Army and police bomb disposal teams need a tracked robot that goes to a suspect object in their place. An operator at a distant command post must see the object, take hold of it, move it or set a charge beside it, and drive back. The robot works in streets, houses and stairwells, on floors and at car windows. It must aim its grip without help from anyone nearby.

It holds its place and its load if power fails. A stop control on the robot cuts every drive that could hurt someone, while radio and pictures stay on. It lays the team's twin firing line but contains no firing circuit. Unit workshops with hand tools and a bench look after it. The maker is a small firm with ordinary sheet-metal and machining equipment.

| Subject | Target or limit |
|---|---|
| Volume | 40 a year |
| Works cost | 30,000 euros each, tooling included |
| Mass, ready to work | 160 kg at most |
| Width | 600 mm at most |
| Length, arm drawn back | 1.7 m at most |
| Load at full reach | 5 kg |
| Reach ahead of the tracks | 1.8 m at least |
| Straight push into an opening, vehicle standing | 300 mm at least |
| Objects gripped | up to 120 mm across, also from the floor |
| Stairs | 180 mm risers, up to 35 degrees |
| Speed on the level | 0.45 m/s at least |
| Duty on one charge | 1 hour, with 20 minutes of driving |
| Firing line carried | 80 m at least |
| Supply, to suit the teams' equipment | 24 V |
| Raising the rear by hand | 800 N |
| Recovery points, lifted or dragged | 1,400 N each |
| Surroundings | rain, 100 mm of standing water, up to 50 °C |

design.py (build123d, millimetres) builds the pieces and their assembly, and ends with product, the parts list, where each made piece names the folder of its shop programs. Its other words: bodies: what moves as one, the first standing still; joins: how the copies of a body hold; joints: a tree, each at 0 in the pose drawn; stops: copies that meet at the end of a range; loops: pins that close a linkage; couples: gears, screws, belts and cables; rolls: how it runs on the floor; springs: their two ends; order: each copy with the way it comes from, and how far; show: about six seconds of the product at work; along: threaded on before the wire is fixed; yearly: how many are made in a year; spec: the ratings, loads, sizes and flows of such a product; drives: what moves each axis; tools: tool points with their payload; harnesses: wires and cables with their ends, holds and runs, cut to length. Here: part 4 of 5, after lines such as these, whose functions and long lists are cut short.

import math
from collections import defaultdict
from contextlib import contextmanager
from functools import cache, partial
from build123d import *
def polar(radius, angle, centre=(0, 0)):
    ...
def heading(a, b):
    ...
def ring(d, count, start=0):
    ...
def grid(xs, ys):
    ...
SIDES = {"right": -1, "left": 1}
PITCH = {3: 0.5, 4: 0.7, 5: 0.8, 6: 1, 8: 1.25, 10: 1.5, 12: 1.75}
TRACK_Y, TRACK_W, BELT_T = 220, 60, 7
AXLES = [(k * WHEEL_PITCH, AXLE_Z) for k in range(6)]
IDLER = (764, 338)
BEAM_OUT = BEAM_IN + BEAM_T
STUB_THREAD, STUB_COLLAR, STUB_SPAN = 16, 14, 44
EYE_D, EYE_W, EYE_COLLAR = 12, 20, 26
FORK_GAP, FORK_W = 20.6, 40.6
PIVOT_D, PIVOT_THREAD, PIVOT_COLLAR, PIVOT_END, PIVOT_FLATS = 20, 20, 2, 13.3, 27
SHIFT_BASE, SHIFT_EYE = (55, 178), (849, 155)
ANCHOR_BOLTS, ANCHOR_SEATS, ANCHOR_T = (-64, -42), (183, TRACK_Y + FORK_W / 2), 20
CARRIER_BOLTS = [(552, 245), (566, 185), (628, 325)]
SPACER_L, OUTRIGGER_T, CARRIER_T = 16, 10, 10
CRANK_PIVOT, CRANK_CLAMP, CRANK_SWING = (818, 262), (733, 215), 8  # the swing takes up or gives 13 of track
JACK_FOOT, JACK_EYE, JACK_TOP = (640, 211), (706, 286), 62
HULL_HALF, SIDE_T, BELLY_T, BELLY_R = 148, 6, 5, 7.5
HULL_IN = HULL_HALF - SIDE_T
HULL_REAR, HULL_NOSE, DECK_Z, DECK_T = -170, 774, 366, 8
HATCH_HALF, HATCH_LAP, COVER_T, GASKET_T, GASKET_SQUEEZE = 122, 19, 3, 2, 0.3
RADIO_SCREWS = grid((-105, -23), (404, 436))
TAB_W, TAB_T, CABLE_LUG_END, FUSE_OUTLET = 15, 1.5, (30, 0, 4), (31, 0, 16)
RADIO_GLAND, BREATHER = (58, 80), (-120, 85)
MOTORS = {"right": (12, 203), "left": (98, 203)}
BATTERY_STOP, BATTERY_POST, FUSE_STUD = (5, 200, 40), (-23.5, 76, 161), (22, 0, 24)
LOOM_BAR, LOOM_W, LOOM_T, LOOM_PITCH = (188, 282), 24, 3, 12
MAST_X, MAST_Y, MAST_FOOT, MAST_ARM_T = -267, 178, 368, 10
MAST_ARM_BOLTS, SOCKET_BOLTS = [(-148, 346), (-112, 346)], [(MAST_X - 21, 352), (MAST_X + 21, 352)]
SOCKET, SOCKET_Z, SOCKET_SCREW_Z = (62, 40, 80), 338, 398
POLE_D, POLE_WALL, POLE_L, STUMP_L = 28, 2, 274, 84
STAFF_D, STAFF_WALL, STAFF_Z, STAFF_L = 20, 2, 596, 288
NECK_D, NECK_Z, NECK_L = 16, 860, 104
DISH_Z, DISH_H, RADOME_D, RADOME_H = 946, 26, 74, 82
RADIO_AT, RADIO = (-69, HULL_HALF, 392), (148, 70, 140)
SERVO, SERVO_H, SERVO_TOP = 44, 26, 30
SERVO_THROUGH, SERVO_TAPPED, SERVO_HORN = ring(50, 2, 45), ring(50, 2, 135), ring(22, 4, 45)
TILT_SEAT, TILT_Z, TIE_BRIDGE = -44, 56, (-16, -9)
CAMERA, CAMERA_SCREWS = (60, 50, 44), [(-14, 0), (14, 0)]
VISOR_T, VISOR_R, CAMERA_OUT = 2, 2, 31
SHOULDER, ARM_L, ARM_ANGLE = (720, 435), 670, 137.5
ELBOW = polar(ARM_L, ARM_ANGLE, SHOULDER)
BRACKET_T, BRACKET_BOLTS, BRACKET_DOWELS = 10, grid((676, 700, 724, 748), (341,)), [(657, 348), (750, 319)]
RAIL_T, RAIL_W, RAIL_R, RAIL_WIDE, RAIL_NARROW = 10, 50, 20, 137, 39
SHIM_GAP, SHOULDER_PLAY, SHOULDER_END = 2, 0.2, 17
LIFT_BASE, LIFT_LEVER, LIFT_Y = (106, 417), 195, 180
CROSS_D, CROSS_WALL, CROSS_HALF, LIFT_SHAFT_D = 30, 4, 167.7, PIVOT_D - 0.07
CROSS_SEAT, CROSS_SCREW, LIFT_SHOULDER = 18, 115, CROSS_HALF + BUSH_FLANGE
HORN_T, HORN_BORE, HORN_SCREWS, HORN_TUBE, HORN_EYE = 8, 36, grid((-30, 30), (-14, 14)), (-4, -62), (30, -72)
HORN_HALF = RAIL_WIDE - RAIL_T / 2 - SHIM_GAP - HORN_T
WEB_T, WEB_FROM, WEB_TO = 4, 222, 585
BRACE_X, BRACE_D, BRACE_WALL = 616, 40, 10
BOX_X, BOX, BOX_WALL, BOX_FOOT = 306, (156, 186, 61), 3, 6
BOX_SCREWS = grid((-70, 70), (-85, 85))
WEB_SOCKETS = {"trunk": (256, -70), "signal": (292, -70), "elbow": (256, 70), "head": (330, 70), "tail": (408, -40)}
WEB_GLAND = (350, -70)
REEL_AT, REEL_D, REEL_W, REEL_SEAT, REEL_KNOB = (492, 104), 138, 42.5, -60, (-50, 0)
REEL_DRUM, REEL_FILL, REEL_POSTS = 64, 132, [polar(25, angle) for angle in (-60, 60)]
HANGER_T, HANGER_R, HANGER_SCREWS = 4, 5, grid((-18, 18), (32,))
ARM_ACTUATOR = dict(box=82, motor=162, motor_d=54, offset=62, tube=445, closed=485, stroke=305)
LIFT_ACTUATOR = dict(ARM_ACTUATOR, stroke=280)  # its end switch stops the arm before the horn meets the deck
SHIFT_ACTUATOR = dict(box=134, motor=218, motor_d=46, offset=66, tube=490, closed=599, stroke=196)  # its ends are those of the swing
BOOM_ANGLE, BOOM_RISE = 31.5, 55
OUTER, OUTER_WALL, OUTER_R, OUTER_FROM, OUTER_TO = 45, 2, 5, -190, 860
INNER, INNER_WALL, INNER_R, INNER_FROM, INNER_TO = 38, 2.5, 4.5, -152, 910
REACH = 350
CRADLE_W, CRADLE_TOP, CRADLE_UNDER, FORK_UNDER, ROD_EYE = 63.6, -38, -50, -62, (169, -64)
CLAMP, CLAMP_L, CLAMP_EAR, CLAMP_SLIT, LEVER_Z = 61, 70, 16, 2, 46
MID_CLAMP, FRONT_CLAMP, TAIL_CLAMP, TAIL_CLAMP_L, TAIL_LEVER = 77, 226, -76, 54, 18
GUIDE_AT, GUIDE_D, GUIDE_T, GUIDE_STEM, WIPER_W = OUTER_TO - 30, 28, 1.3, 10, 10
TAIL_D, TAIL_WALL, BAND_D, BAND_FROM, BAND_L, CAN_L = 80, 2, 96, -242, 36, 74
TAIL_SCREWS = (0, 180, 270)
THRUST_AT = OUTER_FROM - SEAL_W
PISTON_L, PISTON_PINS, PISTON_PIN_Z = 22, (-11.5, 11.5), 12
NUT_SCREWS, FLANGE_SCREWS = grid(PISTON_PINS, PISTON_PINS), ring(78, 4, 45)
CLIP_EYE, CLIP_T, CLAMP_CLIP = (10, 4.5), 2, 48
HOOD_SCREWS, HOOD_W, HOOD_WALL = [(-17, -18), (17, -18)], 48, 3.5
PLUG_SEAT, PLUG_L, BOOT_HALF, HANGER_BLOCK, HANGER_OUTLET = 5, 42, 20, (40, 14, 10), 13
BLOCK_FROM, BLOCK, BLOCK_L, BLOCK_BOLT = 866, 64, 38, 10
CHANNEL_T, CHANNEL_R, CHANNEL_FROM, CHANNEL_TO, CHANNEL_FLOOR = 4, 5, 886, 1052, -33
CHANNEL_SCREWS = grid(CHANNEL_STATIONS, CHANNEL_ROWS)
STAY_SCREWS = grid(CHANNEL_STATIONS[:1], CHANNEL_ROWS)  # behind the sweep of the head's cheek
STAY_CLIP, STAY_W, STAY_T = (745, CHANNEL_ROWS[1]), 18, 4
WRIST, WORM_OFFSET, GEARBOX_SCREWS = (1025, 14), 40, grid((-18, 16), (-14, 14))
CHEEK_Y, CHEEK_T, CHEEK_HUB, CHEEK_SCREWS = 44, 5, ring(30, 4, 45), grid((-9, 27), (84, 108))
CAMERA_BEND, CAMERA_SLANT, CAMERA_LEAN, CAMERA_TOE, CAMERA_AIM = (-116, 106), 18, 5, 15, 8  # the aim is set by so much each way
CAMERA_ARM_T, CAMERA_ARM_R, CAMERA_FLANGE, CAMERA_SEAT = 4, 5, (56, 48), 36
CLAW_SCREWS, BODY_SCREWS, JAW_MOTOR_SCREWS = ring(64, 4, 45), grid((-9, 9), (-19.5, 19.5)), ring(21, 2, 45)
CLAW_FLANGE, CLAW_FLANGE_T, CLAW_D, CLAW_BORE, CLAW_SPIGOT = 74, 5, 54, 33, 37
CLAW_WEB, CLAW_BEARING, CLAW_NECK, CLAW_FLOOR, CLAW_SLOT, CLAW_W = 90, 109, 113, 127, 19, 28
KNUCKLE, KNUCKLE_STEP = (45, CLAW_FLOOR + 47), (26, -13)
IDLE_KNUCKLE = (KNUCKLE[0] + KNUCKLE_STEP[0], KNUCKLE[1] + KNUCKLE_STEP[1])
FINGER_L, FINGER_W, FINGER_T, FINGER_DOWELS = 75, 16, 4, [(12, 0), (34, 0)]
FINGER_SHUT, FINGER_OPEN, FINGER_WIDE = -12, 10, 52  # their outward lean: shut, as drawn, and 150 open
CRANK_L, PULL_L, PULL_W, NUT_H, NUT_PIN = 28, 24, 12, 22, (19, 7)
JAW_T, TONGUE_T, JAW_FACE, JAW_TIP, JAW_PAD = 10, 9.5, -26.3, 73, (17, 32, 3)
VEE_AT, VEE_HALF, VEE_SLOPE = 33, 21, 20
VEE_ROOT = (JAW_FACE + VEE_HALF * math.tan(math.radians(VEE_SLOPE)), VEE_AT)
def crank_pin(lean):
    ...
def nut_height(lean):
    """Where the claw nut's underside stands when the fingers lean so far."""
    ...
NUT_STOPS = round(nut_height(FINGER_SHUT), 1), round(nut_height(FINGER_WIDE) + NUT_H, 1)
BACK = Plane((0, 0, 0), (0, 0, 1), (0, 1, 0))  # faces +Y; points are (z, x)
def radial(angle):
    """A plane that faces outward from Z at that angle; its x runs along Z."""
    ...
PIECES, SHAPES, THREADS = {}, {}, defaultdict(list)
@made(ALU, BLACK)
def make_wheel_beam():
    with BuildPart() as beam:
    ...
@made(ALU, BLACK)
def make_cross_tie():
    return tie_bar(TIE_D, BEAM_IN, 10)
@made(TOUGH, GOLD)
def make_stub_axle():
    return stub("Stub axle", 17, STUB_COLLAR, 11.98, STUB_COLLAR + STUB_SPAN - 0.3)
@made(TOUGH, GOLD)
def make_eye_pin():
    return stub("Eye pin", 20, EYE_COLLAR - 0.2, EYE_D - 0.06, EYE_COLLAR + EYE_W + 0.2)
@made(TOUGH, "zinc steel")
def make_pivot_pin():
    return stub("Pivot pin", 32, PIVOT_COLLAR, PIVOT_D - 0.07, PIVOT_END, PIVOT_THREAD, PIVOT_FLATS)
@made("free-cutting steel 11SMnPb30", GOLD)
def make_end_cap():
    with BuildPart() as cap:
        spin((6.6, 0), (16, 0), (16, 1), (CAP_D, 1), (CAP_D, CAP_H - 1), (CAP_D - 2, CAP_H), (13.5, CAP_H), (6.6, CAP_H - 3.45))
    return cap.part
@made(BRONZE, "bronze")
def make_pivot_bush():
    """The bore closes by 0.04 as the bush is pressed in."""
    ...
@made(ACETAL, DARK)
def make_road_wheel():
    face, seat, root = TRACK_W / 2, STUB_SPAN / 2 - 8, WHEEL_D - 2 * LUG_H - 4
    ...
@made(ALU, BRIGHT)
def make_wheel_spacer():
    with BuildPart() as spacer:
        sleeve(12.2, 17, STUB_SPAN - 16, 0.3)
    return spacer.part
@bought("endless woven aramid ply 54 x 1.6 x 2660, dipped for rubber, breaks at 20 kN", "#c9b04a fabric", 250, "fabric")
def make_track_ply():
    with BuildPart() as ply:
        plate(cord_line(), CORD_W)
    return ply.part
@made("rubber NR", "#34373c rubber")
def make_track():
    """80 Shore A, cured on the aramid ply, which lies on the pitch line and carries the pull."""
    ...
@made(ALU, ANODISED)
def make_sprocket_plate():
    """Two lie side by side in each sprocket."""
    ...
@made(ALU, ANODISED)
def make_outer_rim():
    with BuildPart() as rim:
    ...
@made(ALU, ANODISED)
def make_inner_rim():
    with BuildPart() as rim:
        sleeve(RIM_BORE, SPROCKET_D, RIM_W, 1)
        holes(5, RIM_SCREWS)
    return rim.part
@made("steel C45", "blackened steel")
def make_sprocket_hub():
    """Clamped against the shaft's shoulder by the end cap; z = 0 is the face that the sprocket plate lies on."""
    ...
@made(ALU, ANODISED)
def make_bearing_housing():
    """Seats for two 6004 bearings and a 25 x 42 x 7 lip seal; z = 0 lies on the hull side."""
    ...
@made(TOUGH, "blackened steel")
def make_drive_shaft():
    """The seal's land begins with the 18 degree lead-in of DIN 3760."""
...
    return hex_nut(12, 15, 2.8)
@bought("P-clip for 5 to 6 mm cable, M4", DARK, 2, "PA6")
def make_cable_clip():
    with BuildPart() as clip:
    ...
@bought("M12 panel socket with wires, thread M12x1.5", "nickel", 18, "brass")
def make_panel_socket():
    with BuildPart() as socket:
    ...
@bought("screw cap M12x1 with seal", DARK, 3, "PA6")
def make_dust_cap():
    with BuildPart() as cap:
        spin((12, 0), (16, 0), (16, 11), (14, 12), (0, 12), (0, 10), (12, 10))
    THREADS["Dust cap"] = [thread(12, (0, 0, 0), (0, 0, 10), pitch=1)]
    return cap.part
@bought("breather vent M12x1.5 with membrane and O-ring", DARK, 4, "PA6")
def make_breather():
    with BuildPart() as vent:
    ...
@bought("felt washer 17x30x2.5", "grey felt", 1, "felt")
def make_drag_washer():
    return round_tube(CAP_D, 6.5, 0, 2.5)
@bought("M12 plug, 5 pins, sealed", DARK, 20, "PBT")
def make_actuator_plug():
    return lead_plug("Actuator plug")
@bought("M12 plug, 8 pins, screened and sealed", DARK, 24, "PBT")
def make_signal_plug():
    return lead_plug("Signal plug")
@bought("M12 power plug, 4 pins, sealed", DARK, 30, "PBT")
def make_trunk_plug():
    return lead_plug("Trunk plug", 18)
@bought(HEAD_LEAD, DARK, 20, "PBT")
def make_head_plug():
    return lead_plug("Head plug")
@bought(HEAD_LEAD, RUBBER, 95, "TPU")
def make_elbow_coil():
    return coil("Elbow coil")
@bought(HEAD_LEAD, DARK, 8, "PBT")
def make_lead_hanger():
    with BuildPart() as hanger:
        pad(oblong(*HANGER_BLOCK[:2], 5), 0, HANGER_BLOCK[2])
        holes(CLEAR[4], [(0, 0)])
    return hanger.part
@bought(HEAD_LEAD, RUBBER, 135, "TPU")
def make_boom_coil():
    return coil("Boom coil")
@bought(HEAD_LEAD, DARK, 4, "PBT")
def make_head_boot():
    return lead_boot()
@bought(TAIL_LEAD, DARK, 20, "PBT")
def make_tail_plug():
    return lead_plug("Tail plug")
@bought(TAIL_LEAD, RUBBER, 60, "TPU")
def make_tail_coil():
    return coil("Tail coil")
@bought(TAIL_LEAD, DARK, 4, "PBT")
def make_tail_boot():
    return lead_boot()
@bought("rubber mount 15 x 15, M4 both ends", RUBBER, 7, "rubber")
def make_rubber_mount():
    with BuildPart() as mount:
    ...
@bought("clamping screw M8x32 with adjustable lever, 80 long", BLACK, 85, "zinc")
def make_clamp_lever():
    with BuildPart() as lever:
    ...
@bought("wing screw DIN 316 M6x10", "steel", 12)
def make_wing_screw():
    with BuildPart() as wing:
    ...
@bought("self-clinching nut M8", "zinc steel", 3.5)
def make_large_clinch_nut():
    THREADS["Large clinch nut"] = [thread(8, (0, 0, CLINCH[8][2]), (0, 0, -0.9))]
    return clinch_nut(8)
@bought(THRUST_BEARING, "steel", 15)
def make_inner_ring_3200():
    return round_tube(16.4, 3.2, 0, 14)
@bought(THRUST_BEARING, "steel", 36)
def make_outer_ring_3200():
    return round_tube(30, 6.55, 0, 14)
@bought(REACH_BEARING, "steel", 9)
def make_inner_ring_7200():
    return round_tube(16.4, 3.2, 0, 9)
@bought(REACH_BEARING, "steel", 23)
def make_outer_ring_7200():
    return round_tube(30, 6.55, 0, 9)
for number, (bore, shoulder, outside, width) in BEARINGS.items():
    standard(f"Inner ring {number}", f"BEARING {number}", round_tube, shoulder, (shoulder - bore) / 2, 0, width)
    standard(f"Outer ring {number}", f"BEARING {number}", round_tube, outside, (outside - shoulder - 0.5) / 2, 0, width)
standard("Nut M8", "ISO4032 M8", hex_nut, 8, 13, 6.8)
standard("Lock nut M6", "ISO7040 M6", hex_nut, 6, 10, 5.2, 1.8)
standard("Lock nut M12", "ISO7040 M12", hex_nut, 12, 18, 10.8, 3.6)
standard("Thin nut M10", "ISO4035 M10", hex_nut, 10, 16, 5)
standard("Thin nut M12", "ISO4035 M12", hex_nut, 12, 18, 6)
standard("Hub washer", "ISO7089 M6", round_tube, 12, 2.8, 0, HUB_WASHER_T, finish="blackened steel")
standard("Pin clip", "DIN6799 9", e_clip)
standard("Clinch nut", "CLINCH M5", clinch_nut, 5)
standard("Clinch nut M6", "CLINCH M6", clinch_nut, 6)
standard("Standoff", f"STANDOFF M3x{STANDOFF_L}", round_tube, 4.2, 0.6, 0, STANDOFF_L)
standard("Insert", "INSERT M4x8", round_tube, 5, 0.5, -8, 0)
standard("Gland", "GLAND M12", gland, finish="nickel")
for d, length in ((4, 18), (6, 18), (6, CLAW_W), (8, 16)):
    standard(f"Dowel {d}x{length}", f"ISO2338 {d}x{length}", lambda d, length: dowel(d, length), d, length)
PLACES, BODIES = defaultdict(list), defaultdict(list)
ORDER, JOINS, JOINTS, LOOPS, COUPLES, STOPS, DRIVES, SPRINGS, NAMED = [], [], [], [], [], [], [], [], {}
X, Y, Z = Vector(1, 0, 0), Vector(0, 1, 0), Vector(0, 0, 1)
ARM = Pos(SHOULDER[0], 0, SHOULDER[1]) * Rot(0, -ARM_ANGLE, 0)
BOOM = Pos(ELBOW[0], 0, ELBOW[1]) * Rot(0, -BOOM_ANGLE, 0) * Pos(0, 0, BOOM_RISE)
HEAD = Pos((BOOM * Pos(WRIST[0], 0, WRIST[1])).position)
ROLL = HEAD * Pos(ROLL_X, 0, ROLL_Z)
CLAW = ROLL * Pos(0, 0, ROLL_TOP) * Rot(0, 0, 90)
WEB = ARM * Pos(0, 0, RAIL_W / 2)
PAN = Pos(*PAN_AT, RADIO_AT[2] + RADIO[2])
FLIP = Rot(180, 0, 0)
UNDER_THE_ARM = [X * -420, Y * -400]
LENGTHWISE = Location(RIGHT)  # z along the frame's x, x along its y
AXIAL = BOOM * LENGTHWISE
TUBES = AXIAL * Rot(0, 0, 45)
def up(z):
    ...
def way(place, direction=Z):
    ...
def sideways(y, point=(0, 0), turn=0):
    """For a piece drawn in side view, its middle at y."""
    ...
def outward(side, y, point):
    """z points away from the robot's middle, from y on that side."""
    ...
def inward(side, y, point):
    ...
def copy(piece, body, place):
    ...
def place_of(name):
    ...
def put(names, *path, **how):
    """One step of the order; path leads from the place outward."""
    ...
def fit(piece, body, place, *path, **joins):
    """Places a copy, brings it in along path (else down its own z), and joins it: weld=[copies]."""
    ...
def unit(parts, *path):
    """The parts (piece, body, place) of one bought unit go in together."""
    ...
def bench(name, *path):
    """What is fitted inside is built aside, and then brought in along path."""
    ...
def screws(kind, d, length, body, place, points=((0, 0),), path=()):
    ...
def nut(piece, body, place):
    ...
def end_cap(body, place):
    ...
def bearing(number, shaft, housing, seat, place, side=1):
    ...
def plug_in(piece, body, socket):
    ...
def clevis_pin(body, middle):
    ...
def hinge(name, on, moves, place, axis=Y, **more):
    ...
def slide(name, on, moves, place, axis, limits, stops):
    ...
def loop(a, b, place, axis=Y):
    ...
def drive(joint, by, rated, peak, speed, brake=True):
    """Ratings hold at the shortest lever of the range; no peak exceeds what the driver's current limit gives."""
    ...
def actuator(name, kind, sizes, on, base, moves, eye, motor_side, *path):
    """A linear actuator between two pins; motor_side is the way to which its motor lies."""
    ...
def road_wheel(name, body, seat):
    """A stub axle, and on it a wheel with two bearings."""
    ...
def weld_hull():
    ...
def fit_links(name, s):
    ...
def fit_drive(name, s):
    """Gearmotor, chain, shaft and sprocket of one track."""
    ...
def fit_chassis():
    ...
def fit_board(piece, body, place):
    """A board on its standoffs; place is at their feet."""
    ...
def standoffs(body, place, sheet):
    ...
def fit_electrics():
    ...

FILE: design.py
def fit_lower_arm():
    with bench("lower arm", Z * 300):
        web = fit("Arm web", "arm", WEB)
        rails = [fit("Arm rail", "arm", ARM * Rot(90 - 90 * s, 0, 0), way(ARM) * -60, weld=[web]) for s in SIDES.values()]
        fit("Arm brace", "arm", ARM * sideways(0, (BRACE_X, 0)), way(ARM) * -60, weld=rails)
        fit("Cross tube", "arm", ARM * sideways(0, (LIFT_LEVER, 0)), Y * 360, weld=rails)
        for rail, s in zip(rails, SIDES.values()):
            for x, y in ((0, RAIL_WIDE), (ARM_L, RAIL_NARROW)):
                fit("Pivot bush", "arm", ARM * (inward(s, y + 7, (x, 0)) if x == 0 else outward(s, y - 7, (x, 0))),
                    Y * (25 if x == 0 else -25) * s, press=[rail])
        with bench("horn", way(ARM) * -120):
            tube = fit("Horn tube", "arm", ARM * sideways(0, HORN_TUBE))
            for s in SIDES.values():
                fit("Horn lug", "arm", ARM * sideways(s * (FORK_W + FORK_GAP) / 4), way(ARM, X) * 40, weld=[tube])
                fit("Horn plate", "arm", ARM * sideways(s * (HORN_HALF + HORN_T / 2)), Y * 30 * s, weld=[tube])
        for s in SIDES.values():
            fit("Horn shim", "arm", ARM * sideways(s * (HORN_HALF + HORN_T + SHIM_GAP / 2)), way(ARM) * 60)
            screws("Button", 8, 20, "arm", ARM * outward(s, RAIL_WIDE + RAIL_T / 2, (0, 0)), HORN_SCREWS)
        standoffs("arm", WEB * Pos(BOX_X, 0), web)
        NAMED["web gland"] = fit("Gland", "arm", WEB * Pos(*WEB_GLAND) * FLIP)
        for name, point in WEB_SOCKETS.items():
            NAMED[f"{name} web socket"] = fit("Panel socket", "arm", WEB * Pos(*point) * (up(WEB_T) if name == "tail" else FLIP))
        fit_board("Arm board", "arm", WEB * Pos(BOX_X, 0))
        foot = WEB * Pos(REEL_AT[0], REEL_SEAT)
        fit("Reel hanger", "arm", foot * up(WEB_T) * LENGTHWISE, way(WEB) * 60)
        for point in HANGER_SCREWS:
            screws("Button", 6, 16, "arm", foot * Pos(*point) * FLIP)
            nut("Lock nut M6", "arm", foot * Pos(*point, WEB_T + HANGER_T))
        seat = ARM * outward(-1, -REEL_SEAT, REEL_AT)
        fit("Stub axle", "arm", seat)
        nut("Thin nut M12", "arm", seat * up(-HANGER_T) * FLIP)
        reel = fit("Cable reel", "reel", seat * up(STUB_COLLAR))
        fit("Reel knob", "reel", seat * Pos(*REEL_KNOB, STUB_COLLAR + REEL_W))
        for point in REEL_POSTS:
            fit("Binding post", "reel", seat * Pos(*point, STUB_COLLAR + REEL_W))
        washer = fit("Drag washer", "arm", seat * up(STUB_COLLAR + STUB_SPAN - 1.8))
        end_cap("arm", seat * up(STUB_COLLAR + STUB_SPAN - 0.3))
        line = copy("Firing cable", "reel", seat * up(STUB_COLLAR))
        put([line], in_place="wound")
        JOINS.append([line, reel, "linked"])
    for name, s in SIDES.items():
        with bench(f"{name} shoulder bracket", Y * 60 * s):
            bracket = fit("Shoulder bracket", "hull", sideways(s * (HULL_HALF + BRACKET_T / 2)))
            fit("Shoulder pin", "hull", inward(s, HULL_HALF, SHOULDER))
            fit("Shoulder shim", "hull", inward(s, HULL_HALF - PIVOT_COLLAR, SHOULDER))
            nut("Thin nut M12", "hull", outward(s, HULL_HALF + BRACKET_T, SHOULDER))
        for point in BRACKET_BOLTS:
            screws("Button", 8, 25, "hull", outward(s, HULL_HALF + BRACKET_T, point))
        for point in BRACKET_DOWELS:
            fit("Dowel 8x16", "hull", outward(s, HULL_IN, point), press=[bracket, f"Hull side-{(s + 3) // 2}"])
        end_cap("hull", inward(s, HULL_HALF - SHOULDER_END, SHOULDER))
    hinge("shoulder", "hull", "arm", ARM, range=[0, 90])
    hinge("reel", "arm", "reel", seat * up(STUB_COLLAR + STUB_SPAN / 2), holds_by=[washer, reel])
    eye = polar(LIFT_LEVER, ARM_ANGLE, SHOULDER)
    for body, point, tube in (("hull", LIFT_BASE, "Cross tube-1"), ("arm", eye, "Cross tube-2")):
        for s in SIDES.values():
            fit("Pivot bush", body, inward(s, LIFT_SHOULDER, point), Y * 25 * s, press=[tube])
        fit("Lift shaft", body, sideways(0, point), Y * 400)
        screws("Set", 6, 6, body, place_of(tube) * Location(BACK) * Pos(-CROSS_SCREW, 0, LIFT_SHAFT_D / 2 + 6))
    for name, s in SIDES.items():
        pair = actuator(f"{name} lift", "Arm", LIFT_ACTUATOR, "hull", outward(s, LIFT_Y, LIFT_BASE), "arm", outward(s, LIFT_Y, eye), Z, Y * 90 * s)
        for body, point in (("hull", LIFT_BASE), ("arm", eye)):
            end_cap(body, outward(s, LIFT_Y + EYE_W / 2 + 0.2, point))
        plug_in("Actuator plug", "hull", f"{name} deck")
    for name in ("trunk", "signal"):
        plug_in(f"{name.capitalize()} plug", "hull", f"{name} deck")
        plug_in(f"{name.capitalize()} plug", "arm", f"{name} web")
    drive("shoulder", pair, 550, 640, 3)  # both actuators push, kept in step by their potentiometers; one is named


def fit_track(name, s):
    """Tensioner, idler, shift actuator and belt of one side."""
    for point in CARRIER_BOLTS:
        fit("Carrier spacer", "hull", outward(s, HULL_HALF, point))
    fit("Outrigger", "hull", sideways(s * (HULL_HALF + SPACER_L + OUTRIGGER_T / 2)), Y * 100 * s)
    fit("Idler carrier", "hull", sideways(s * (BEAM_OUT - CARRIER_T / 2)), Y * 100 * s)
    for point in CARRIER_BOLTS:
        screws("Button", 8, 50, "hull", outward(s, BEAM_OUT, point))
    fit("Left idler crank" if name == "left" else "Idler crank", "hull", outward(s, BEAM_OUT - CARRIER_T / 2, (0, 0)), Y * 100 * s)
    screws("Sunk", 10, 20, "hull", outward(s, BEAM_OUT, CRANK_PIVOT))
    fit("Clamp washer", "hull", outward(s, BEAM_OUT, CRANK_CLAMP))
    screws("Button", 10, 22, "hull", outward(s, BEAM_OUT + 2.5, CRANK_CLAMP))
    fit("Stub axle", "hull", outward(s, BEAM_OUT, JACK_FOOT))
    fit("Eye pin", "hull", outward(s, BEAM_OUT, JACK_EYE))
    jack = Pos(JACK_FOOT[0], s * TRACK_Y, JACK_FOOT[1]) * Rot(0, 90 - heading(JACK_FOOT, JACK_EYE), 0)
    with bench(f"{name} jack", Y * 70 * s):
        fit("Jack screw", "hull", jack * up(math.dist(JACK_FOOT, JACK_EYE)))
        fit("Jack nut", "hull", jack * up(JACK_TOP), way(jack) * -60)
        fit("Jack barrel", "hull", jack, way(jack) * -60)
    end_cap("hull", outward(s, TRACK_Y + STUB_SPAN / 2, JACK_FOOT))
    end_cap("hull", outward(s, TRACK_Y + EYE_W / 2 + 0.2, JACK_EYE))
    road_wheel(f"{name} idler", "hull", outward(s, BEAM_OUT, IDLER))
    base, eye = outward(s, TRACK_Y, SHIFT_BASE), outward(s, TRACK_Y, SHIFT_EYE)
    with bench(f"{name} shift actuator", Y * 120 * s):
        pair = actuator(f"{name} shift", "Shift", SHIFT_ACTUATOR, "hull", base, "chassis", eye, Z)
        fit("Shift anchor", "hull", up(SHIFT_BASE[1]) * Rot(90 - 90 * s, 0, 0), X * -60)
        clevis_pin("hull", base * Rot(0, 0, 90 * s))
    for x, y, length in zip(ANCHOR_BOLTS, ANCHOR_SEATS, (50, 110)):
        screws("Cap", 8, length, "hull", outward(s, y, (x, SHIFT_BASE[1])))
    end_cap("chassis", eye * up(EYE_W / 2 + 0.2))
    plug_in("Actuator plug", "hull", f"{name} side")
    belt = copy("Track", "chassis", sideways(s * TRACK_Y))
    ply = copy("Track ply", "chassis", sideways(s * TRACK_Y))
    JOINS.append([belt, ply, "overmould"])
    for layer in (ply, belt):
        put([layer], in_place="wound")  # laid on as one from the side, with the jack slack and the idler and outer rim off
    inner, outer = NAMED[f"{name} sprocket"]
    for wheel, teeth in [*((f"{name} wheel {k}", outer) for k in range(1, len(AXLES) + 1)), (f"{name} idler", inner)]:
        COUPLES.append({"follows": wheel, "drive": f"{name} track", "between": [NAMED[wheel], teeth], "belt": belt})
    return pair


def close_hull():
    for name, path in (("battery", [Z * 70, X * -1000]), ("main", [Z * 70, X * -1000]), ("rear", [Z * 100, X * 60, Z * 100])):
        seat = up(DECK_Z + GASKET_T - GASKET_SQUEEZE)
        fit(f"{name.capitalize()} gasket", "hull", up(DECK_Z), *path)
        if name == "rear":
            with bench("rear cover", *path):
                fit("Rear cover", "hull", seat)
                fit("Breather", "hull", seat * Pos(*BREATHER, COVER_T))
                nut("Gland nut", "hull", seat * Pos(*BREATHER) * FLIP)
        else:
            fit(f"{name.capitalize()} cover", "hull", seat, *path)
        screws("Button", 5, 12, "hull", up(DECK_Z + GASKET_T - GASKET_SQUEEZE + COVER_T), hatch_screws(name))


def cable_clip(body, seat, screw):
    fit("Cable clip", body, seat, way(seat) * 20)
    screws("Button", 4, screw, body, seat * up(CLIP_T))


def round_screws(x, d, clip=None):
    """Three screws round the tail; the left one may hold a cable clip, turned by that angle."""
    for angle in TAIL_SCREWS:
        seat = AXIAL * Location(radial(angle)) * Pos(x, 0, d / 2)
        if clip and angle == 0:
            cable_clip("boom", seat * Rot(0, 0, clip), 10)
        else:
            screws("Button", 4, 10 if d > TAIL_D else 8, "boom", seat)


def clamp_lever(x, angle):
    fit("Clamp lever", "boom", BOOM * sideways(-CLAMP_EAR, (x, LEVER_Z), angle - BOOM_ANGLE))


def fit_boom():
    ahead, nut_face = way(AXIAL), INNER_FROM - PISTON_L
    with bench("boom", way(BOOM) * 150):
        tube = fit("Outer tube", "boom", TUBES)
        fit("Tail clamp", "boom", AXIAL * up(TAIL_CLAMP), ahead * -200, clamp=[tube])
        fit("Middle clamp", "boom", AXIAL * up(MID_CLAMP), ahead * 800, clamp=[tube])
        fit("Front clamp", "boom", AXIAL * up(FRONT_CLAMP), ahead * 650, clamp=[tube])
        for angle in range(0, 360, 90):
            seat = TUBES * Location(radial(angle)) * Pos(GUIDE_AT, 0, OUTER / 2 - OUTER_WALL) * FLIP
            fit("Front guide", "boom", seat, way(seat) * 10, ahead * 60, press=[tube])
        fit("Boom cradle", "boom", BOOM * sideways(0), way(BOOM) * -40)
        fit("Rod fork", "boom", BOOM * sideways(0), way(BOOM) * -40)
        screws("Cap", 6, 35, "boom", BOOM * up(FORK_UNDER) * FLIP, CRADLE_FRONT)
        screws("Cap", 6, 22, "boom", BOOM * up(CRADLE_UNDER) * FLIP, CRADLE_REAR)
        for x, angle in ((TAIL_CLAMP + TAIL_LEVER, 47), (MID_CLAMP + CLAMP_L / 2, 202), (FRONT_CLAMP + CLAMP_L / 2, 197)):
            clamp_lever(x, angle)
        tail = fit("Tail tube", "boom", AXIAL, ahead * -160)
        fit("Tail band", "boom", AXIAL * up(TAIL_FROM + 24), ahead * -60, clamp=[tail])
        round_screws(TAIL_CLAMP - 7, TAIL_D, -30)
        with bench("telescope", ahead * -1200):
            screw, lead_nut = unit([("Lead screw", "lead screw", AXIAL * up(THRUST_AT)), ("Lead nut", "slider", TUBES * up(nut_face))])
            guide = fit("Rear guide", "slider", TUBES * up(INNER_FROM), ahead * 440)
            steady = fit("Screw steady", "lead screw", AXIAL * up(INNER_FROM + PISTON_L + REACH))
            screws("Cap", 6, 20, "lead screw", AXIAL * up(INNER_FROM + PISTON_L + REACH + 10))
            fit("Inner tube", "slider", TUBES, ahead * 440)
            for y in PISTON_PINS:
                fit("Cross pin", "slider", TUBES * Pos(0, y, INNER_FROM + PISTON_PIN_Z) * Rot(0, 90, 0))
            screws("Cap", 4, 45, "slider", TUBES * up(nut_face - 6) * FLIP, NUT_SCREWS)
            with bench("thrust housing", ahead * -80):
                housing = fit("Thrust housing", "boom", AXIAL * up(BAND_FROM))
                bearing(7200, "lead screw", "boom", housing, AXIAL * up(THRUST_AT - 9))
                fit("Screw seal", "boom", AXIAL * up(THRUST_AT), press=[housing])
                fit("Screw spacer", "lead screw", AXIAL * up(THRUST_AT - 15), ahead * -80)
                bearing(7200, "lead screw", "boom", housing, AXIAL * up(THRUST_AT - 24), -1)
            fit("Thin nut M10", "lead screw", AXIAL * up(THRUST_AT - 24) * FLIP)
        round_screws(TAIL_FROM + 7, TAIL_D)
        fit("Tube wiper", "boom", TUBES * up(OUTER_TO), ahead * 80, glue=[tube])
        face = AXIAL * up(BAND_FROM - 12)
        motor = unit([("Reach motor", "boom", face), ("Reach motor hub", "lead screw", face)], ahead * -60)
        screws("Cap", 4, 12, "boom", face * up(-4) * FLIP, FLANGE_SCREWS)
        with bench("motor can", ahead * -100):
            hood = fit("Terminal hood", "boom", HOOD_PLACE)
            for point in HOOD_SCREWS:
                fit("Insert", "boom", AXIAL * Pos(*point, BAND_FROM - CAN_L), press=[hood])
            NAMED["tail gland"] = fit("Gland", "boom", HOOD_PLACE * Location(HOOD_GLAND))
            inside = HOOD_PLACE * Location(HOOD_GLAND) * up(-HOOD_WALL) * FLIP
            fit("Gland nut", "boom", inside, way(inside) * 40, ahead * 50)
            fit("Motor can", "boom", AXIAL * up(BAND_FROM))
            screws("Button", 4, 10, "boom", AXIAL * up(BAND_FROM - CAN_L + 4), HOOD_SCREWS)
        round_screws(BAND_FROM - 6, 94, -90)
    fit("Elbow pin", "boom", sideways(0, ELBOW), Y * -120)
    lock = BOOM * sideways(0) * Location(CRADLE_SCREW) * up(PIVOT_D / 2 + 9.97)
    screws("Set", 6, 10, "boom", lock, path=[way(lock) * 100])
    for s in SIDES.values():
        end_cap("boom", outward(s, RAIL_NARROW + RAIL_T / 2 - 0.7, ELBOW))
    hinge("elbow", "arm", "boom", sideways(0, ELBOW), -Y, range=[-35, 60])
    base, eye = ARM * sideways(0, HORN_EYE), BOOM * sideways(0, ROD_EYE)
    pair = actuator("elbow", "Elbow", ARM_ACTUATOR, "arm", base, "boom", eye, way(ARM), ahead * 200)
    clevis_pin("arm", base * Rot(0, 0, 90))
    clevis_pin("boom", eye * Rot(0, 0, 180))
    plug_in("Actuator plug", "arm", "elbow web")
    drive("elbow", pair, 265, 305, 3)
    slide("telescope", "boom", "slider", AXIAL * up(GUIDE_AT), ahead, [0, REACH], [[lead_nut, screw], [guide, steady]])
    hinge("lead screw", "boom", "lead screw", AXIAL * up(THRUST_AT - 12), ahead)
    COUPLES.append({"follows": "lead screw", "drive": "telescope", "ratio": -60, "between": [screw, lead_nut], "unit": True})
    drive("telescope", motor, 1400, 1550, 15)


HOOD_PLACE = BOOM * sideways(0, (BAND_FROM - CAN_L, 0))


def fit_head():
    ahead, wrist = way(AXIAL), BOOM * sideways(0, WRIST)
    fit("Wrist block", "slider", AXIAL * up(BLOCK_FROM), glue=["Inner tube-1"])
    screws("Cap", 6, 75, "slider", AXIAL * Location(radial(45)) * Pos(BLOCK_FROM + BLOCK_BOLT, 0, (BLOCK - 9) / math.sqrt(2)))
    fit("Tube plug", "slider", TUBES * up(INNER_TO), ahead * 80, press=["Inner tube-1"])
    fit("Wrist channel", "slider", AXIAL, ahead * 100)
    wall = BLOCK / 2 + CHANNEL_T
    fit("Lead stay", "slider", BOOM * sideways(wall + STAY_T / 2), Y * 40)
    for s, point in grid(SIDES.values(), CHANNEL_SCREWS):
        stay = STAY_T if s > 0 and point in STAY_SCREWS else 0
        screws("Button", 6, 12 + stay, "slider", BOOM * outward(s, wall + stay, point))
    cable_clip("slider", BOOM * outward(1, wall + STAY_T, STAY_CLIP), 6)
    gearbox, _, output = unit([("Tilt gearbox", "slider", wrist), ("Tilt motor", "slider", wrist * Pos(-34, WORM_OFFSET) * Rot(0, -90, 0)),
                               ("Tilt output", "head", HEAD * sideways(0))], way(BOOM) * 100)
    screws("Button", 6, 12, "slider", BOOM * Pos(WRIST[0], 0, CHANNEL_FLOOR - CHANNEL_T) * FLIP, GEARBOX_SCREWS)
    for s in SIDES.values():
        fit("Head cheek", "head", HEAD * sideways(s * (CHEEK_Y + CHEEK_T / 2)), Y * 40 * s)
        screws("Black", 5, 12, "head", HEAD * outward(s, CHEEK_Y + CHEEK_T, (0, 0)), CHEEK_HUB)
    roll = unit([("Roll drive", "head", ROLL), ("Roll output", "claw", ROLL)])
    outside = CHEEK_Y + CHEEK_T + CAMERA_ARM_T
    with bench("head camera", Y * 40):
        bend = HEAD * Pos(CAMERA_BEND[0], 0, CAMERA_BEND[1]) * Rot(0, CAMERA_SLANT, 0)
        fit("Camera arm", "head", bend)
        camera = bend * CAMERA_MOUNT * up(-(CAMERA_ARM_T + CAMERA[2]) / 2)
        NAMED["head camera"] = fit("Camera", "head", camera, Y * 70)
        screws("Button", 4, 10, "head", camera * up(CAMERA[2] / 2 + CAMERA_ARM_T), CAMERA_SCREWS)
    for point in CHEEK_SCREWS:
        screws("Button", 5, 12, "head", HEAD * outward(-1, CHEEK_Y + CHEEK_T, point))
        screws("Button", 5, 16, "head", HEAD * outward(1, outside, point))
    hinge("head tilt", "slider", "head", HEAD, range=[-BOOM_ANGLE, 180 - BOOM_ANGLE])
    hinge("claw roll", "head", "claw", ROLL * up(30), Z, range=[-180, 180])
    drive("head tilt", [gearbox, output], 30, 32, 15)
    drive("claw roll", roll, 10, 13, 30)


def fit_finger(name, frame):
    """A parallelogram of two pairs of links that carries a jaw; the inner pair is dowelled to a crank, which the nut pulls."""
    driven, idle, jaw, pull = f"{name} finger", f"{name} idle finger", f"{name} jaw", f"{name} pull link"
    across, lean = way(frame, Y), 90 - FINGER_OPEN
    knuckle, outer = frame * sideways(0, KNUCKLE, lean), frame * sideways(0, IDLE_KNUCKLE, lean)
    tip = frame * sideways(0, polar(FINGER_L, lean, KNUCKLE))
    pin = NUT_PIN[0], nut_height(FINGER_OPEN) + NUT_PIN[1]
    lug, plates = frame * sideways(0, pin, heading(pin, crank_pin(FINGER_OPEN))), {}

    def pair(piece, body, place, dowels):
        plates[body] = [fit(piece, body, place * up(s * (JAW_T + FINGER_T) / 2), way(place) * 30 * s) for s in (-1, 1)]
        for x in dowels:
            fit("Dowel 6x18", body, place * Pos(x, 0, -9), press=plates[body])

    with bench(driven, way(frame, X) * 80):
        blade = fit("Jaw", jaw, tip)
        seats = [(polar(12.5, s * (90 + VEE_SLOPE), VEE_ROOT), s * VEE_SLOPE) for s in (-1, 1)]
        for point, slope in [*seats, ((JAW_FACE, (VEE_AT + VEE_HALF + JAW_TIP) / 2), 0)]:
            fit("Jaw pad", jaw, tip * Pos(*point) * Rot(0, 0, slope) * Rot(0, -90, 0) * Rot(0, 0, 90), glue=[blade])
        pair("Idle finger", idle, outer, [FINGER_L])
        pair("Drive finger", driven, knuckle, [FINGER_L])
        crank = fit("Finger crank", driven, knuckle, Z * -60)
        for point in FINGER_DOWELS:
            fit("Dowel 4x18", driven, knuckle * Pos(*point, -9), press=[crank, *plates[driven]])
    pair("Pull link", pull, lug, [0, PULL_L])
    hinge(driven, "claw", driven, knuckle, across)
    hinge(pull, "claw nut", pull, lug, across)
    loop(pull, driven, lug * Pos(PULL_L, 0), across)
    hinge(idle, "claw", idle, outer, across)
    hinge(jaw, driven, jaw, tip, across)
    loop(idle, jaw, outer * Pos(FINGER_L, 0), across)
    return knuckle, outer

def fit_claw():
    (shut, wide), height = NUT_STOPS, nut_height(FINGER_OPEN)
    with bench("jaw drive", Z * 60):
        fit("Claw housing", "claw", CLAW)
        motor = unit([("Jaw motor", "claw", CLAW * up(CLAW_WEB)), ("Jaw motor hub", "claw screw", CLAW * up(CLAW_WEB))], Z * -120)
        screws("Cap", 3, 10, "claw", CLAW * up(CLAW_WEB + 4), JAW_MOTOR_SCREWS)
    screws("Cap", 5, 10, "claw", CLAW * up(CLAW_FLANGE_T), CLAW_SCREWS)
    with bench("claw body", Z * 60):
        body = fit("Claw body", "claw", CLAW)
        bearing(3200, "claw screw", "claw", body, CLAW * up(CLAW_BEARING), -1)
        with bench("fingers", Z * 120):
            screw = fit("Claw screw", "claw screw", CLAW)
            cross = fit("Claw nut", "claw nut", CLAW * up(height))
            washer = fit("Stop washer", "claw screw", CLAW * up(wide))
            screws("Button", 5, 10, "claw screw", CLAW * up(wide + 1.2))
            knuckles = fit_finger("left", CLAW) + fit_finger("right", CLAW * Rot(0, 0, 180))
        nut("Thin nut M10", "claw screw", CLAW * up(CLAW_BEARING) * FLIP)
        for place in knuckles:
            fit(f"Dowel 6x{CLAW_W}", "claw", place * up(-CLAW_W / 2), press=[body])
    screws("Cap", 5, 25, "claw", CLAW * up(CLAW_FLOOR), BODY_SCREWS)
    slide("jaws", "claw", "claw nut", CLAW * up(height + NUT_H / 2), Z, [round(shut - height, 2), round(wide - NUT_H - height, 2)],
          [[cross, screw], [cross, washer]])
    hinge("claw screw", "claw", "claw screw", CLAW * up(CLAW_BEARING + 7), Z)
    COUPLES.append({"follows": "claw screw", "drive": "jaws", "ratio": -360 / PITCH[12], "between": [screw, cross]})
    drive("jaws", motor, 1550, 1650, 2.8)  # at the nut: 235 N or more and 8 mm/s at each jaw


def hang(piece, body, start, other, end):
    """A coil between two outlets, whose z points along the cable; it stretches and draws back as the two bodies move."""
    NAMED[piece] = start, end
    name = copy(piece, body, Location(Plane(start.position, z_dir=end.position - start.position)))
    SPRINGS.append({"copy": name, "from": [body, tuple(start.position)], "to": [other, tuple(end.position)]})
    put([name], in_place="wound")


def fit_coiled_leads():
    head_plug, tail_plug = plug_in("Head plug", "arm", "head web"), plug_in("Tail plug", "arm", "tail web")
    tail_boot, _, head_boot = (place * outward(1, 0, CLIP_EYE) for place in PLACES["Cable clip"])
    hanger, top = AXIAL * Location(radial(-45)) * Pos(FRONT_CLAMP + CLAMP_CLIP, 0, CLAMP / 2), HANGER_BLOCK[2]
    fit("Lead hanger", "boom", hanger)
    screws("Cap", 4, 16, "boom", hanger * up(top))
    fit("Tail boot", "boom", tail_boot, way(tail_boot) * -40, clamp=["Cable clip-1"])
    fit("Head boot", "slider", head_boot, way(head_boot) * -40, clamp=["Cable clip-3"])
    hang("Elbow coil", "arm", head_plug * up(PLUG_L), "boom", hanger * Pos(-HANGER_OUTLET, 0, top))
    hang("Boom coil", "boom", hanger * Pos(HANGER_OUTLET, 0, top), "slider", head_boot * up(BOOT_HALF))
    hang("Tail coil", "arm", tail_plug * up(PLUG_L), "boom", tail_boot * up(BOOT_HALF))


def fit_masts():
    for s in SIDES.values():
        fit("Mast arm", "hull", sideways(s * (HULL_HALF + MAST_ARM_T / 2)), X * -120)
        for point in MAST_ARM_BOLTS:
            screws("Button", 8, 25, "hull", outward(s, HULL_HALF + MAST_ARM_T, point))
    fit("Rear bar", "hull", sideways(0, SOCKET_BOLTS[1]), Z * 60)
    for s, piece in ((-1, "Mast pole"), (1, "Aerial pole")):
        fit("Mast socket", "hull", Pos(MAST_X, s * MAST_Y, SOCKET_Z) * Rot(0, 0, 90 + 90 * s), Y * 40 * s)
        for point, length in zip(SOCKET_BOLTS, (50, 70)):
            screws("Cap", 8, length, "hull", outward(s, MAST_Y + SOCKET[1] / 2, point))
        fit(piece, "hull", Pos(MAST_X, s * MAST_Y, MAST_FOOT))
        fit("Wing screw", "hull", outward(s, MAST_Y + POLE_D / 2 + 10, (MAST_X, SOCKET_SCREW_Z)))
    fit("Command aerial", "hull", Pos(MAST_X, MAST_Y, MAST_FOOT + STUMP_L), glue=["Aerial pole-1"])
    mast, below = Pos(MAST_X, -MAST_Y), "Mast pole-1"
    for piece, z in (("Mast collar", MAST_FOOT + POLE_L), ("Mast staff", STAFF_Z), ("Mast neck", NECK_Z), ("Aerial dish", DISH_Z)):
        below = fit(piece, "hull", mast * up(z), Z * 80, glue=[below])
    fit("Radome", "hull", mast * up(DISH_Z + DISH_H))
    for point in ring(56, 3, 30):
        screws("Button", 4, 16, "hull", mast * Pos(*point, DISH_Z + 16) * FLIP)


def fit_radio():
    fit("Radio", "hull", Pos(RADIO_AT), Y * 90)
    for point in RADIO_SCREWS:
        screws("Button", 6, 16, "hull", inward(1, HULL_IN, point))
        screws("Button", 6, 16, "hull", outward(-1, HULL_HALF, point))
        nut("Lock nut M6", "hull", inward(-1, HULL_IN, point))
    pan = unit([("Servo", "hull", PAN), ("Servo horn", "pan head", PAN)])
    screws("Cap", 3, 25, "hull", PAN * up(SERVO_H - 6), SERVO_THROUGH)
    head = PAN * up(SERVO_TOP)
    fit("Pan head", "pan head", head)
    screws("Cap", 3, 10, "pan head", head * up(5), SERVO_HORN)
    seat = head * outward(1, TILT_SEAT, (0, TILT_Z))
    tilt = unit([("Servo", "pan head", seat), ("Servo horn", "camera", seat)])
    for point in SERVO_TAPPED:
        screws("Cap", 3, 10, "pan head", seat * Pos(*point, -4) * FLIP)
    horn = head * Pos(0, TILT_SEAT + SERVO_TOP, TILT_Z)
    fit("Camera visor", "camera", horn * LENGTHWISE, Y * 60)
    screws("Cap", 3, 8, "camera", seat * up(SERVO_TOP + VISOR_T), SERVO_HORN)
    camera = horn * Pos(0, CAMERA_OUT)
    NAMED["rear camera"] = fit("Rear camera", "camera", camera, Y * 70)
    screws("Button", 4, 8, "camera", camera * up(CAMERA[2] / 2 + VISOR_T), CAMERA_SCREWS)
    hinge("camera pan", "hull", "pan head", PAN * up(SERVO_H - 3), Z, range=[-170, 170])
    hinge("camera tilt", "pan head", "camera", seat * up(SERVO_H - 3), -Y, range=[-45, 90])
    drive("camera pan", pan, 1, 2, 30, brake=False)
    drive("camera tilt", tilt, 1, 2, 30, brake=False)


def close_junction_box():
    seat, path = WEB * Pos(BOX_X, 0, WEB_T), [way(WEB) * 90, *UNDER_THE_ARM]
    fit("Junction gasket", "arm", seat, *path)
    fit("Junction cover", "arm", seat * up(GASKET_T - GASKET_SQUEEZE), *path)
    screws("Cap", 4, 12, "arm", seat * up(GASKET_T - GASKET_SQUEEZE + BOX_FOOT), BOX_SCREWS, path)


def fit_all():
    BODIES["chassis"] = []
    weld_hull()
    fit_masts()
    for name, s in SIDES.items():
        fit_links(name, s)
    for name, s in SIDES.items():
        fit_drive(name, s)
    fit_chassis()
    fit_electrics()
    fit_lower_arm()
    pairs = [fit_track(name, s) for name, s in SIDES.items()]
    drive("hull shift", pairs[0], 650, 750, 3)
    close_hull()
    fit_radio()
    fit_boom()
    fit_head()
    fit_claw()
    fit_coiled_leads()
    close_junction_box()


def copies(piece):
    shape = SHAPES[piece]()
    return [place * shape for place in PLACES[piece]]


def from_the_base(joints, body="chassis"):
    """The joints as a tree, each after the one that carries it."""
    return [j for joint in joints if joint["on"] == body for j in [joint, *from_the_base(joints, joint["moves"])]]


fit_all()

# ---------------------------------------------------------------- Wiring

POWER_PINS, MOTOR_PINS, BUS_PINS = ["BATT", "GND"], ["GND", "VM"], ["BUS_A", "BUS_B"]
RADIO_PINS = ["+12V", "GND", *BUS_PINS, "VIDEO_P", "VIDEO_N"]
SIGNAL_PINS = ["+12V", "CAM_RETURN", *RADIO_PINS[2:], "SCREEN", None]
STOP_PINS = ["+24V", "STOP", "STOP", "COIL"]
AMPLIFIER_PINS = ["SPEED_R", "GND", "SPEED_L", "GND"]
HEAD_PINS = ["M3A", "M3B", "M4A", "M4B", "M5A", "M5B", "+12V", "CAM_RETURN", "POS3", "POS4", "POS5", "+5V", "GND", "SCREEN",
             "VIDEO_P", "VIDEO_N"]


def axis_pins(k):
    return [f"M{k}A", f"M{k}B", "GND", "+5V", f"POS{k}", None]


def brake_pins(side):
    return ["STOP", f"BRAKE_{side}", "GND", "+5V", f"HALL_{side}1", f"HALL_{side}2"]


def spot(frame, *point):
    return [round(v, 1) for v in (frame * Pos(*point)).position]


def terminal(name, by, point, out, row=None, frame=None, **more):
    """An end on a bought unit, in that unit's own frame unless another is given."""
    frame = place_of(name) if frame is None else frame
    return {"on": name, "by": by, "at": spot(frame, *point), "out": tuple(way(frame, out)),
            **({} if row is None else {"row": tuple(way(frame, row))}), **more}


def plug(board, number, threaded=False):
    """The housing of a cable that is threaded through a wall goes on afterwards."""
    return {"board": board, "ref": f"J{number}", "keyed": "numbered sleeve", **({"fitted_in_place": True} if threaded else {})}


def on_socket(name, by="M12 5"):
    return terminal(NAMED[f"{name} socket"], by, (0, 0, PLUG_SEAT + PLUG_L), Z, drawn=NAMED[f"{name} plug"])


def behind_socket(name):
    return terminal(NAMED[f"{name} socket"], "lead", (0, 0, -8), -Z)


def in_gland(name):
    frame = place_of(NAMED[f"{name} gland"])
    return {"by": NAMED[f"{name} gland"], "at": spot(frame, 0, 0, 7), "along": tuple(way(frame))}


def in_clip(number):
    frame = PLACES["Cable clip"][number - 1]
    return {"by": f"Cable clip-{number}", "at": spot(frame, CLIP_EYE[0], 0, CLIP_EYE[1]), "along": tuple(way(frame, Y))}


def on_loom_bar(bridge, d=5.6):
    return {"tie": "Loom bar-1", "at": [LOOM_BAR[0], bridge * LOOM_PITCH, LOOM_BAR[1] + LOOM_T + d / 2 + 0.5], "along": [1, 0, 0]}


COLOURS = ["brown", "blue", "black", "red", "white", "green", "yellow", "grey", "pink", "violet", "orange", "white-red", "white-black",
           "clear", "white-green", "white-yellow"]


def amps(pin, net, load):
    """The first two pins and all motor leads carry the load."""
    return load if pin < 3 or net[0] == "M" else 0.25

def lead(name, after, kind, nets, load, first, *run):
    """One cable between two ends; run lists lengths, points and holds, and then the last end."""
    holds, spans = {}, [["a"]]
    for item in run[:-1]:
        if isinstance(item, dict):
            holds[hold := f"hold {len(spans)}"] = item
            spans[-1].append(hold)
            spans.append([hold])
        else:
            spans[-1].append(item)
    spans[-1].append("b")
    cores = [[net, str(k), str(k), COLOURS[k - 1], amps(k, net, load)] for k, net in enumerate(nets, 1) if net]
    HARNESSES.append({"name": name, "after": after, "ends": {"a": first, "b": run[-1]}, "holds": holds, "runs": spans,
                      "cables": [{"kind": kind, "from": "a", "to": "b", **({"cores": cores} if cores else {"d": 2.8})}]})
    return HARNESSES[-1]


def strand(a, b, nets, size, load=1, pins=None):
    """Single wires from the pins of end a, in order unless named, to those of b."""
    return [[net, f"{a}.{pins[k - 1] if pins else k}", f"{b}.{k}", f"{size} {COLOURS[k - 1]}", amps(k, net, load)]
            for k, net in enumerate(nets, 1) if net]


def jumper(name, after, size, nets, load, first, *run, cover="twisted"):
    HARNESSES.append({"name": name, "after": after, "ends": {"a": first, "b": run[-1]},
                      "runs": [{"via": ["a", *run[:-1], "b"], "cover": cover}], "wires": strand("a", "b", nets, size, load)})


HARNESSES, WORLD = [], Pos()
CONTROLLER, HULL_BRIDGES, ARM_BRIDGES = "Controller board-1", "Bridge board-1", "Arm board-1"
HULL_OPEN, ARM_OPEN = "Track-2", "Cap screw M5x25-4"  # the last pieces before the hatches and the junction cover
SHIFT_LEAD = (SHIFT_ACTUATOR["motor"] - 12, SHIFT_ACTUATOR["offset"] + SHIFT_ACTUATOR["motor_d"] / 2, 0)
CAMERA_PINS, AXIS_CABLE = ["+12V", "CAM_RETURN", "VIDEO_P", "VIDEO_N"], "5x0.34 robot cable"


def on_breakers(*ways):
    """Screw terminals on top of the breaker block, from pin 1 on."""
    block = "Breaker block-1"
    middle = [sum(values) / len(ways) for values in zip(*ways)]
    return terminal(block, "ferrule", (*middle, BREAKER_H), Z, *[Y] * (len(ways) > 1), **({"pitch": math.dist(*ways)} if len(ways) > 1 else {}))


def on_switch(stud, **more):
    lug = NAMED[f"{stud} cable lug"]
    return terminal("Main switch-1", "ring M8", CABLE_LUG_END, X, Z, place_of(lug), drawn=lug, **more)


def on_fuse(stud):
    return terminal(NAMED[f"{stud} fuse block"], "spade 6.3", FUSE_OUTLET, Z, Y)


def wire_power():
    x, y, post = BATTERY_POST
    ends = {"plus": terminal("Battery-1", "ring M5", (x, y, post), Y, Z),
            "minus": terminal("Battery-2", "ring M5", (x, -y, post), -Y, Z),
            "link post": terminal("Battery-1", "ring M5", (x, -y, post), -Y, Z),
            "link fuse": terminal("Link fuse-1", "ring M5", FUSE_STUD, X, Z),
            "switch in": on_switch("in", fitted_in_place=True),  # crimped once its lead is through the bulkhead
            "switch run": on_switch("run"), "logic fuse": on_fuse("run"),
            "contact in": terminal("Contactor-1", "ring M5", (-11, 0, 56), -Y, Z),
            "contact out": terminal("Contactor-1", "ring M5", (11, 0, 56), -Y, Z),
            "drive plus": terminal("Drive amplifier-1", "ferrule", (-34, 10, 21), -X),
            "drive minus": terminal("Drive amplifier-1", "ferrule", (-34, -10, 21), -X),
            **{f"{name} breaker": on_breakers(BREAKER_WAYS[name]) for name in ("feed", "tracks")},
            **{f"{name} return": on_breakers(RETURN_WAYS[name]) for name in ("battery", "tracks", "board")},
            "board": plug(CONTROLLER, 1)}
    pack, tracks, light = "10 mm2 silicone", "6 mm2 silicone", "AWG16"
    links = [("LINK", "link post", "link fuse", f"{pack} blue", 58, 115),
             ("PACK", "plus", "switch in", f"{pack} red", 58, 100, "plus gland", 290, [300, -60, 312], "pack tie", 345, [-90, 14, 252]),
             ("MAIN", "switch run", "contact in", f"{pack} red", 58, 345, [-90, 42, 252], "main tie", 130, [232, 14, 255]),
             ("MOTORS", "contact out", "feed breaker", f"{pack} red", 54, 155, [253, -40, 222]),
             ("GND", "minus", "battery return", f"{pack} black", 58, 155, [515, -122, 285], "minus gland", 250, [280, -122, 262]),
             ("TRACKS", "tracks breaker", "drive plus", f"{tracks} red", 36, 155, [200, -40, 225], [178, 5, 200]),
             ("GND", "tracks return", "drive minus", f"{tracks} black", 36, 200, [195, -95, 232], [176, -20, 205]),
             ("BATT", "logic fuse", "board", f"{light} red", 3, 300, [-50, 58, 305], "logic tie", 195, [290, 70, 270])]
    HARNESSES.append({
        "name": "Power", "after": HULL_OPEN, "ends": ends,
        "holds": {"pack tie": on_loom_bar(0, 6.5), "main tie": on_loom_bar(1, 6.5), "logic tie": on_loom_bar(3, 2.5),
                  "plus gland": in_gland("plus"), "minus gland": in_gland("minus")},
        "runs": [[a, *route, b] for _, a, b, _, _, *route in links] + [["board return", 305, [250, -60, 250], [300, 60, 255], "board"]],
        "wires": [[net, f"{a}.1", f"{b}.1", size, load] for net, a, b, size, load, *_ in links]
        + [["GND", "board return.1", "board.2", f"{light} black", 3]]})
    HARNESSES.append({
        "name": "Charging socket", "after": HULL_OPEN,
        "ends": {"socket": behind_socket("charge deck"), "fuse": on_fuse("charge"), "return": on_breakers(RETURN_WAYS["charger"])},
        "holds": {"tie": on_loom_bar(-1, 2.5)},
        "runs": [["socket", 265, [100, 0, 325], "fuse"], ["socket", 105, "tie", 190, [225, -50, 270], "return"]],
        "wires": [["CHARGE", "fuse.1", "socket.1", f"{light} red", 5], ["GND", "socket.2", "return.1", f"{light} black", 5]]})
    HARNESSES.append({
        "name": "Stop circuit", "after": HULL_OPEN,
        "ends": {"board": plug(CONTROLLER, 7), "button": terminal("Stop button-1", "ferrule", (0, 0, -38), -Z, Y, pitch=8),
                 "coil": terminal("Contactor-1", "spade 4.8", (0, 14, 50), Z, X, pitch=10)},
        "holds": {"tie": on_loom_bar(-2, 3.5)},
        "runs": [["board", 270, [330, 60, 285], "tie", 325, "button"], ["board", 195, [300, 95, 262], "coil"]],
        "wires": strand("board", "button", STOP_PINS[:2], "AWG20") + strand("board", "coil", STOP_PINS[2:], "AWG20", pins=[3, 4])})


def wire_hull():
    jumper("Hull motors", HULL_OPEN, "AWG16 silicone", MOTOR_PINS, 10, on_breakers(RETURN_WAYS["hull"], BREAKER_WAYS["hull"]), 80,
           plug(HULL_BRIDGES, 5))
    jumper("Hull bus", HULL_OPEN, "AWG24", BUS_PINS, 0.1, plug(CONTROLLER, 2), 145, [328, -27, 240], plug(HULL_BRIDGES, 6))
    jumper("Speed commands", HULL_OPEN, "AWG24", AMPLIFIER_PINS, 0.1, plug(CONTROLLER, 8), 105, [290, 18, 225],
           terminal("Drive amplifier-1", "JST XH 4", (28, 0, 20), Z, Y))
    for (name, s), brake, shift, lift in zip(SIDES.items(), (5, 6), (4, 2), (1, 3)):
        motor, (x, z) = f"Drive motor-{(s + 3) // 2}", MOTORS[name]
        jumper(f"{name} track motor", HULL_OPEN, "2.5 mm2 silicone", [f"M_{name}_A", f"M_{name}_B"], 18,
               terminal("Drive amplifier-1", "ferrule", (-34, 27 * s, 21), -X, Y, pitch=10), 245 - 10 * s, [160, 30 * s, 215],
               [x + 35, -20 * s, 265 + 5 * s], terminal(motor, "lead", (x, -42 * s, z + 40), Z, Y, WORLD, pitch=5))
        lead(f"{name} brake and encoder", HULL_OPEN, "6x0.25 cable", brake_pins(name[0].upper()), 0.4, plug(CONTROLLER, brake), 235 + 15 * s,
             on_loom_bar(-4 * s), 175 - 45 * s, terminal(motor, "lead", (x, -74 * s, z + 35), Z, frame=WORLD))
        lead(f"{name} shift socket", HULL_OPEN, AXIS_CABLE, axis_pins(shift), 2.5, plug(HULL_BRIDGES, shift, True),
             *([125, [365, -85, 235]] if s < 0 else [300, [395, 20, 275], [335, 105, 235]]), behind_socket(f"{name} side"))
        lead(f"{name} shift actuator", HULL_OPEN, AXIS_CABLE, axis_pins(shift), 2.5, on_socket(f"{name} side"), 150, [305, 228 * s, 295],
             terminal(NAMED[f"{name} shift"], "lead", SHIFT_LEAD, Y))
        lead(f"{name} lift socket", HULL_OPEN, AXIS_CABLE, axis_pins(lift), 2.5, plug(HULL_BRIDGES, lift, True), 225 + 30 * s,
             on_loom_bar(6 * s), 110, behind_socket(f"{name} deck"))
        lead(f"{name} lift actuator", HULL_OPEN, AXIS_CABLE, axis_pins(lift), 2.5, on_socket(f"{name} deck"), 130,
             terminal(NAMED[f"{name} lift"], "lead", (50, 30, 28 * s), Z * s))
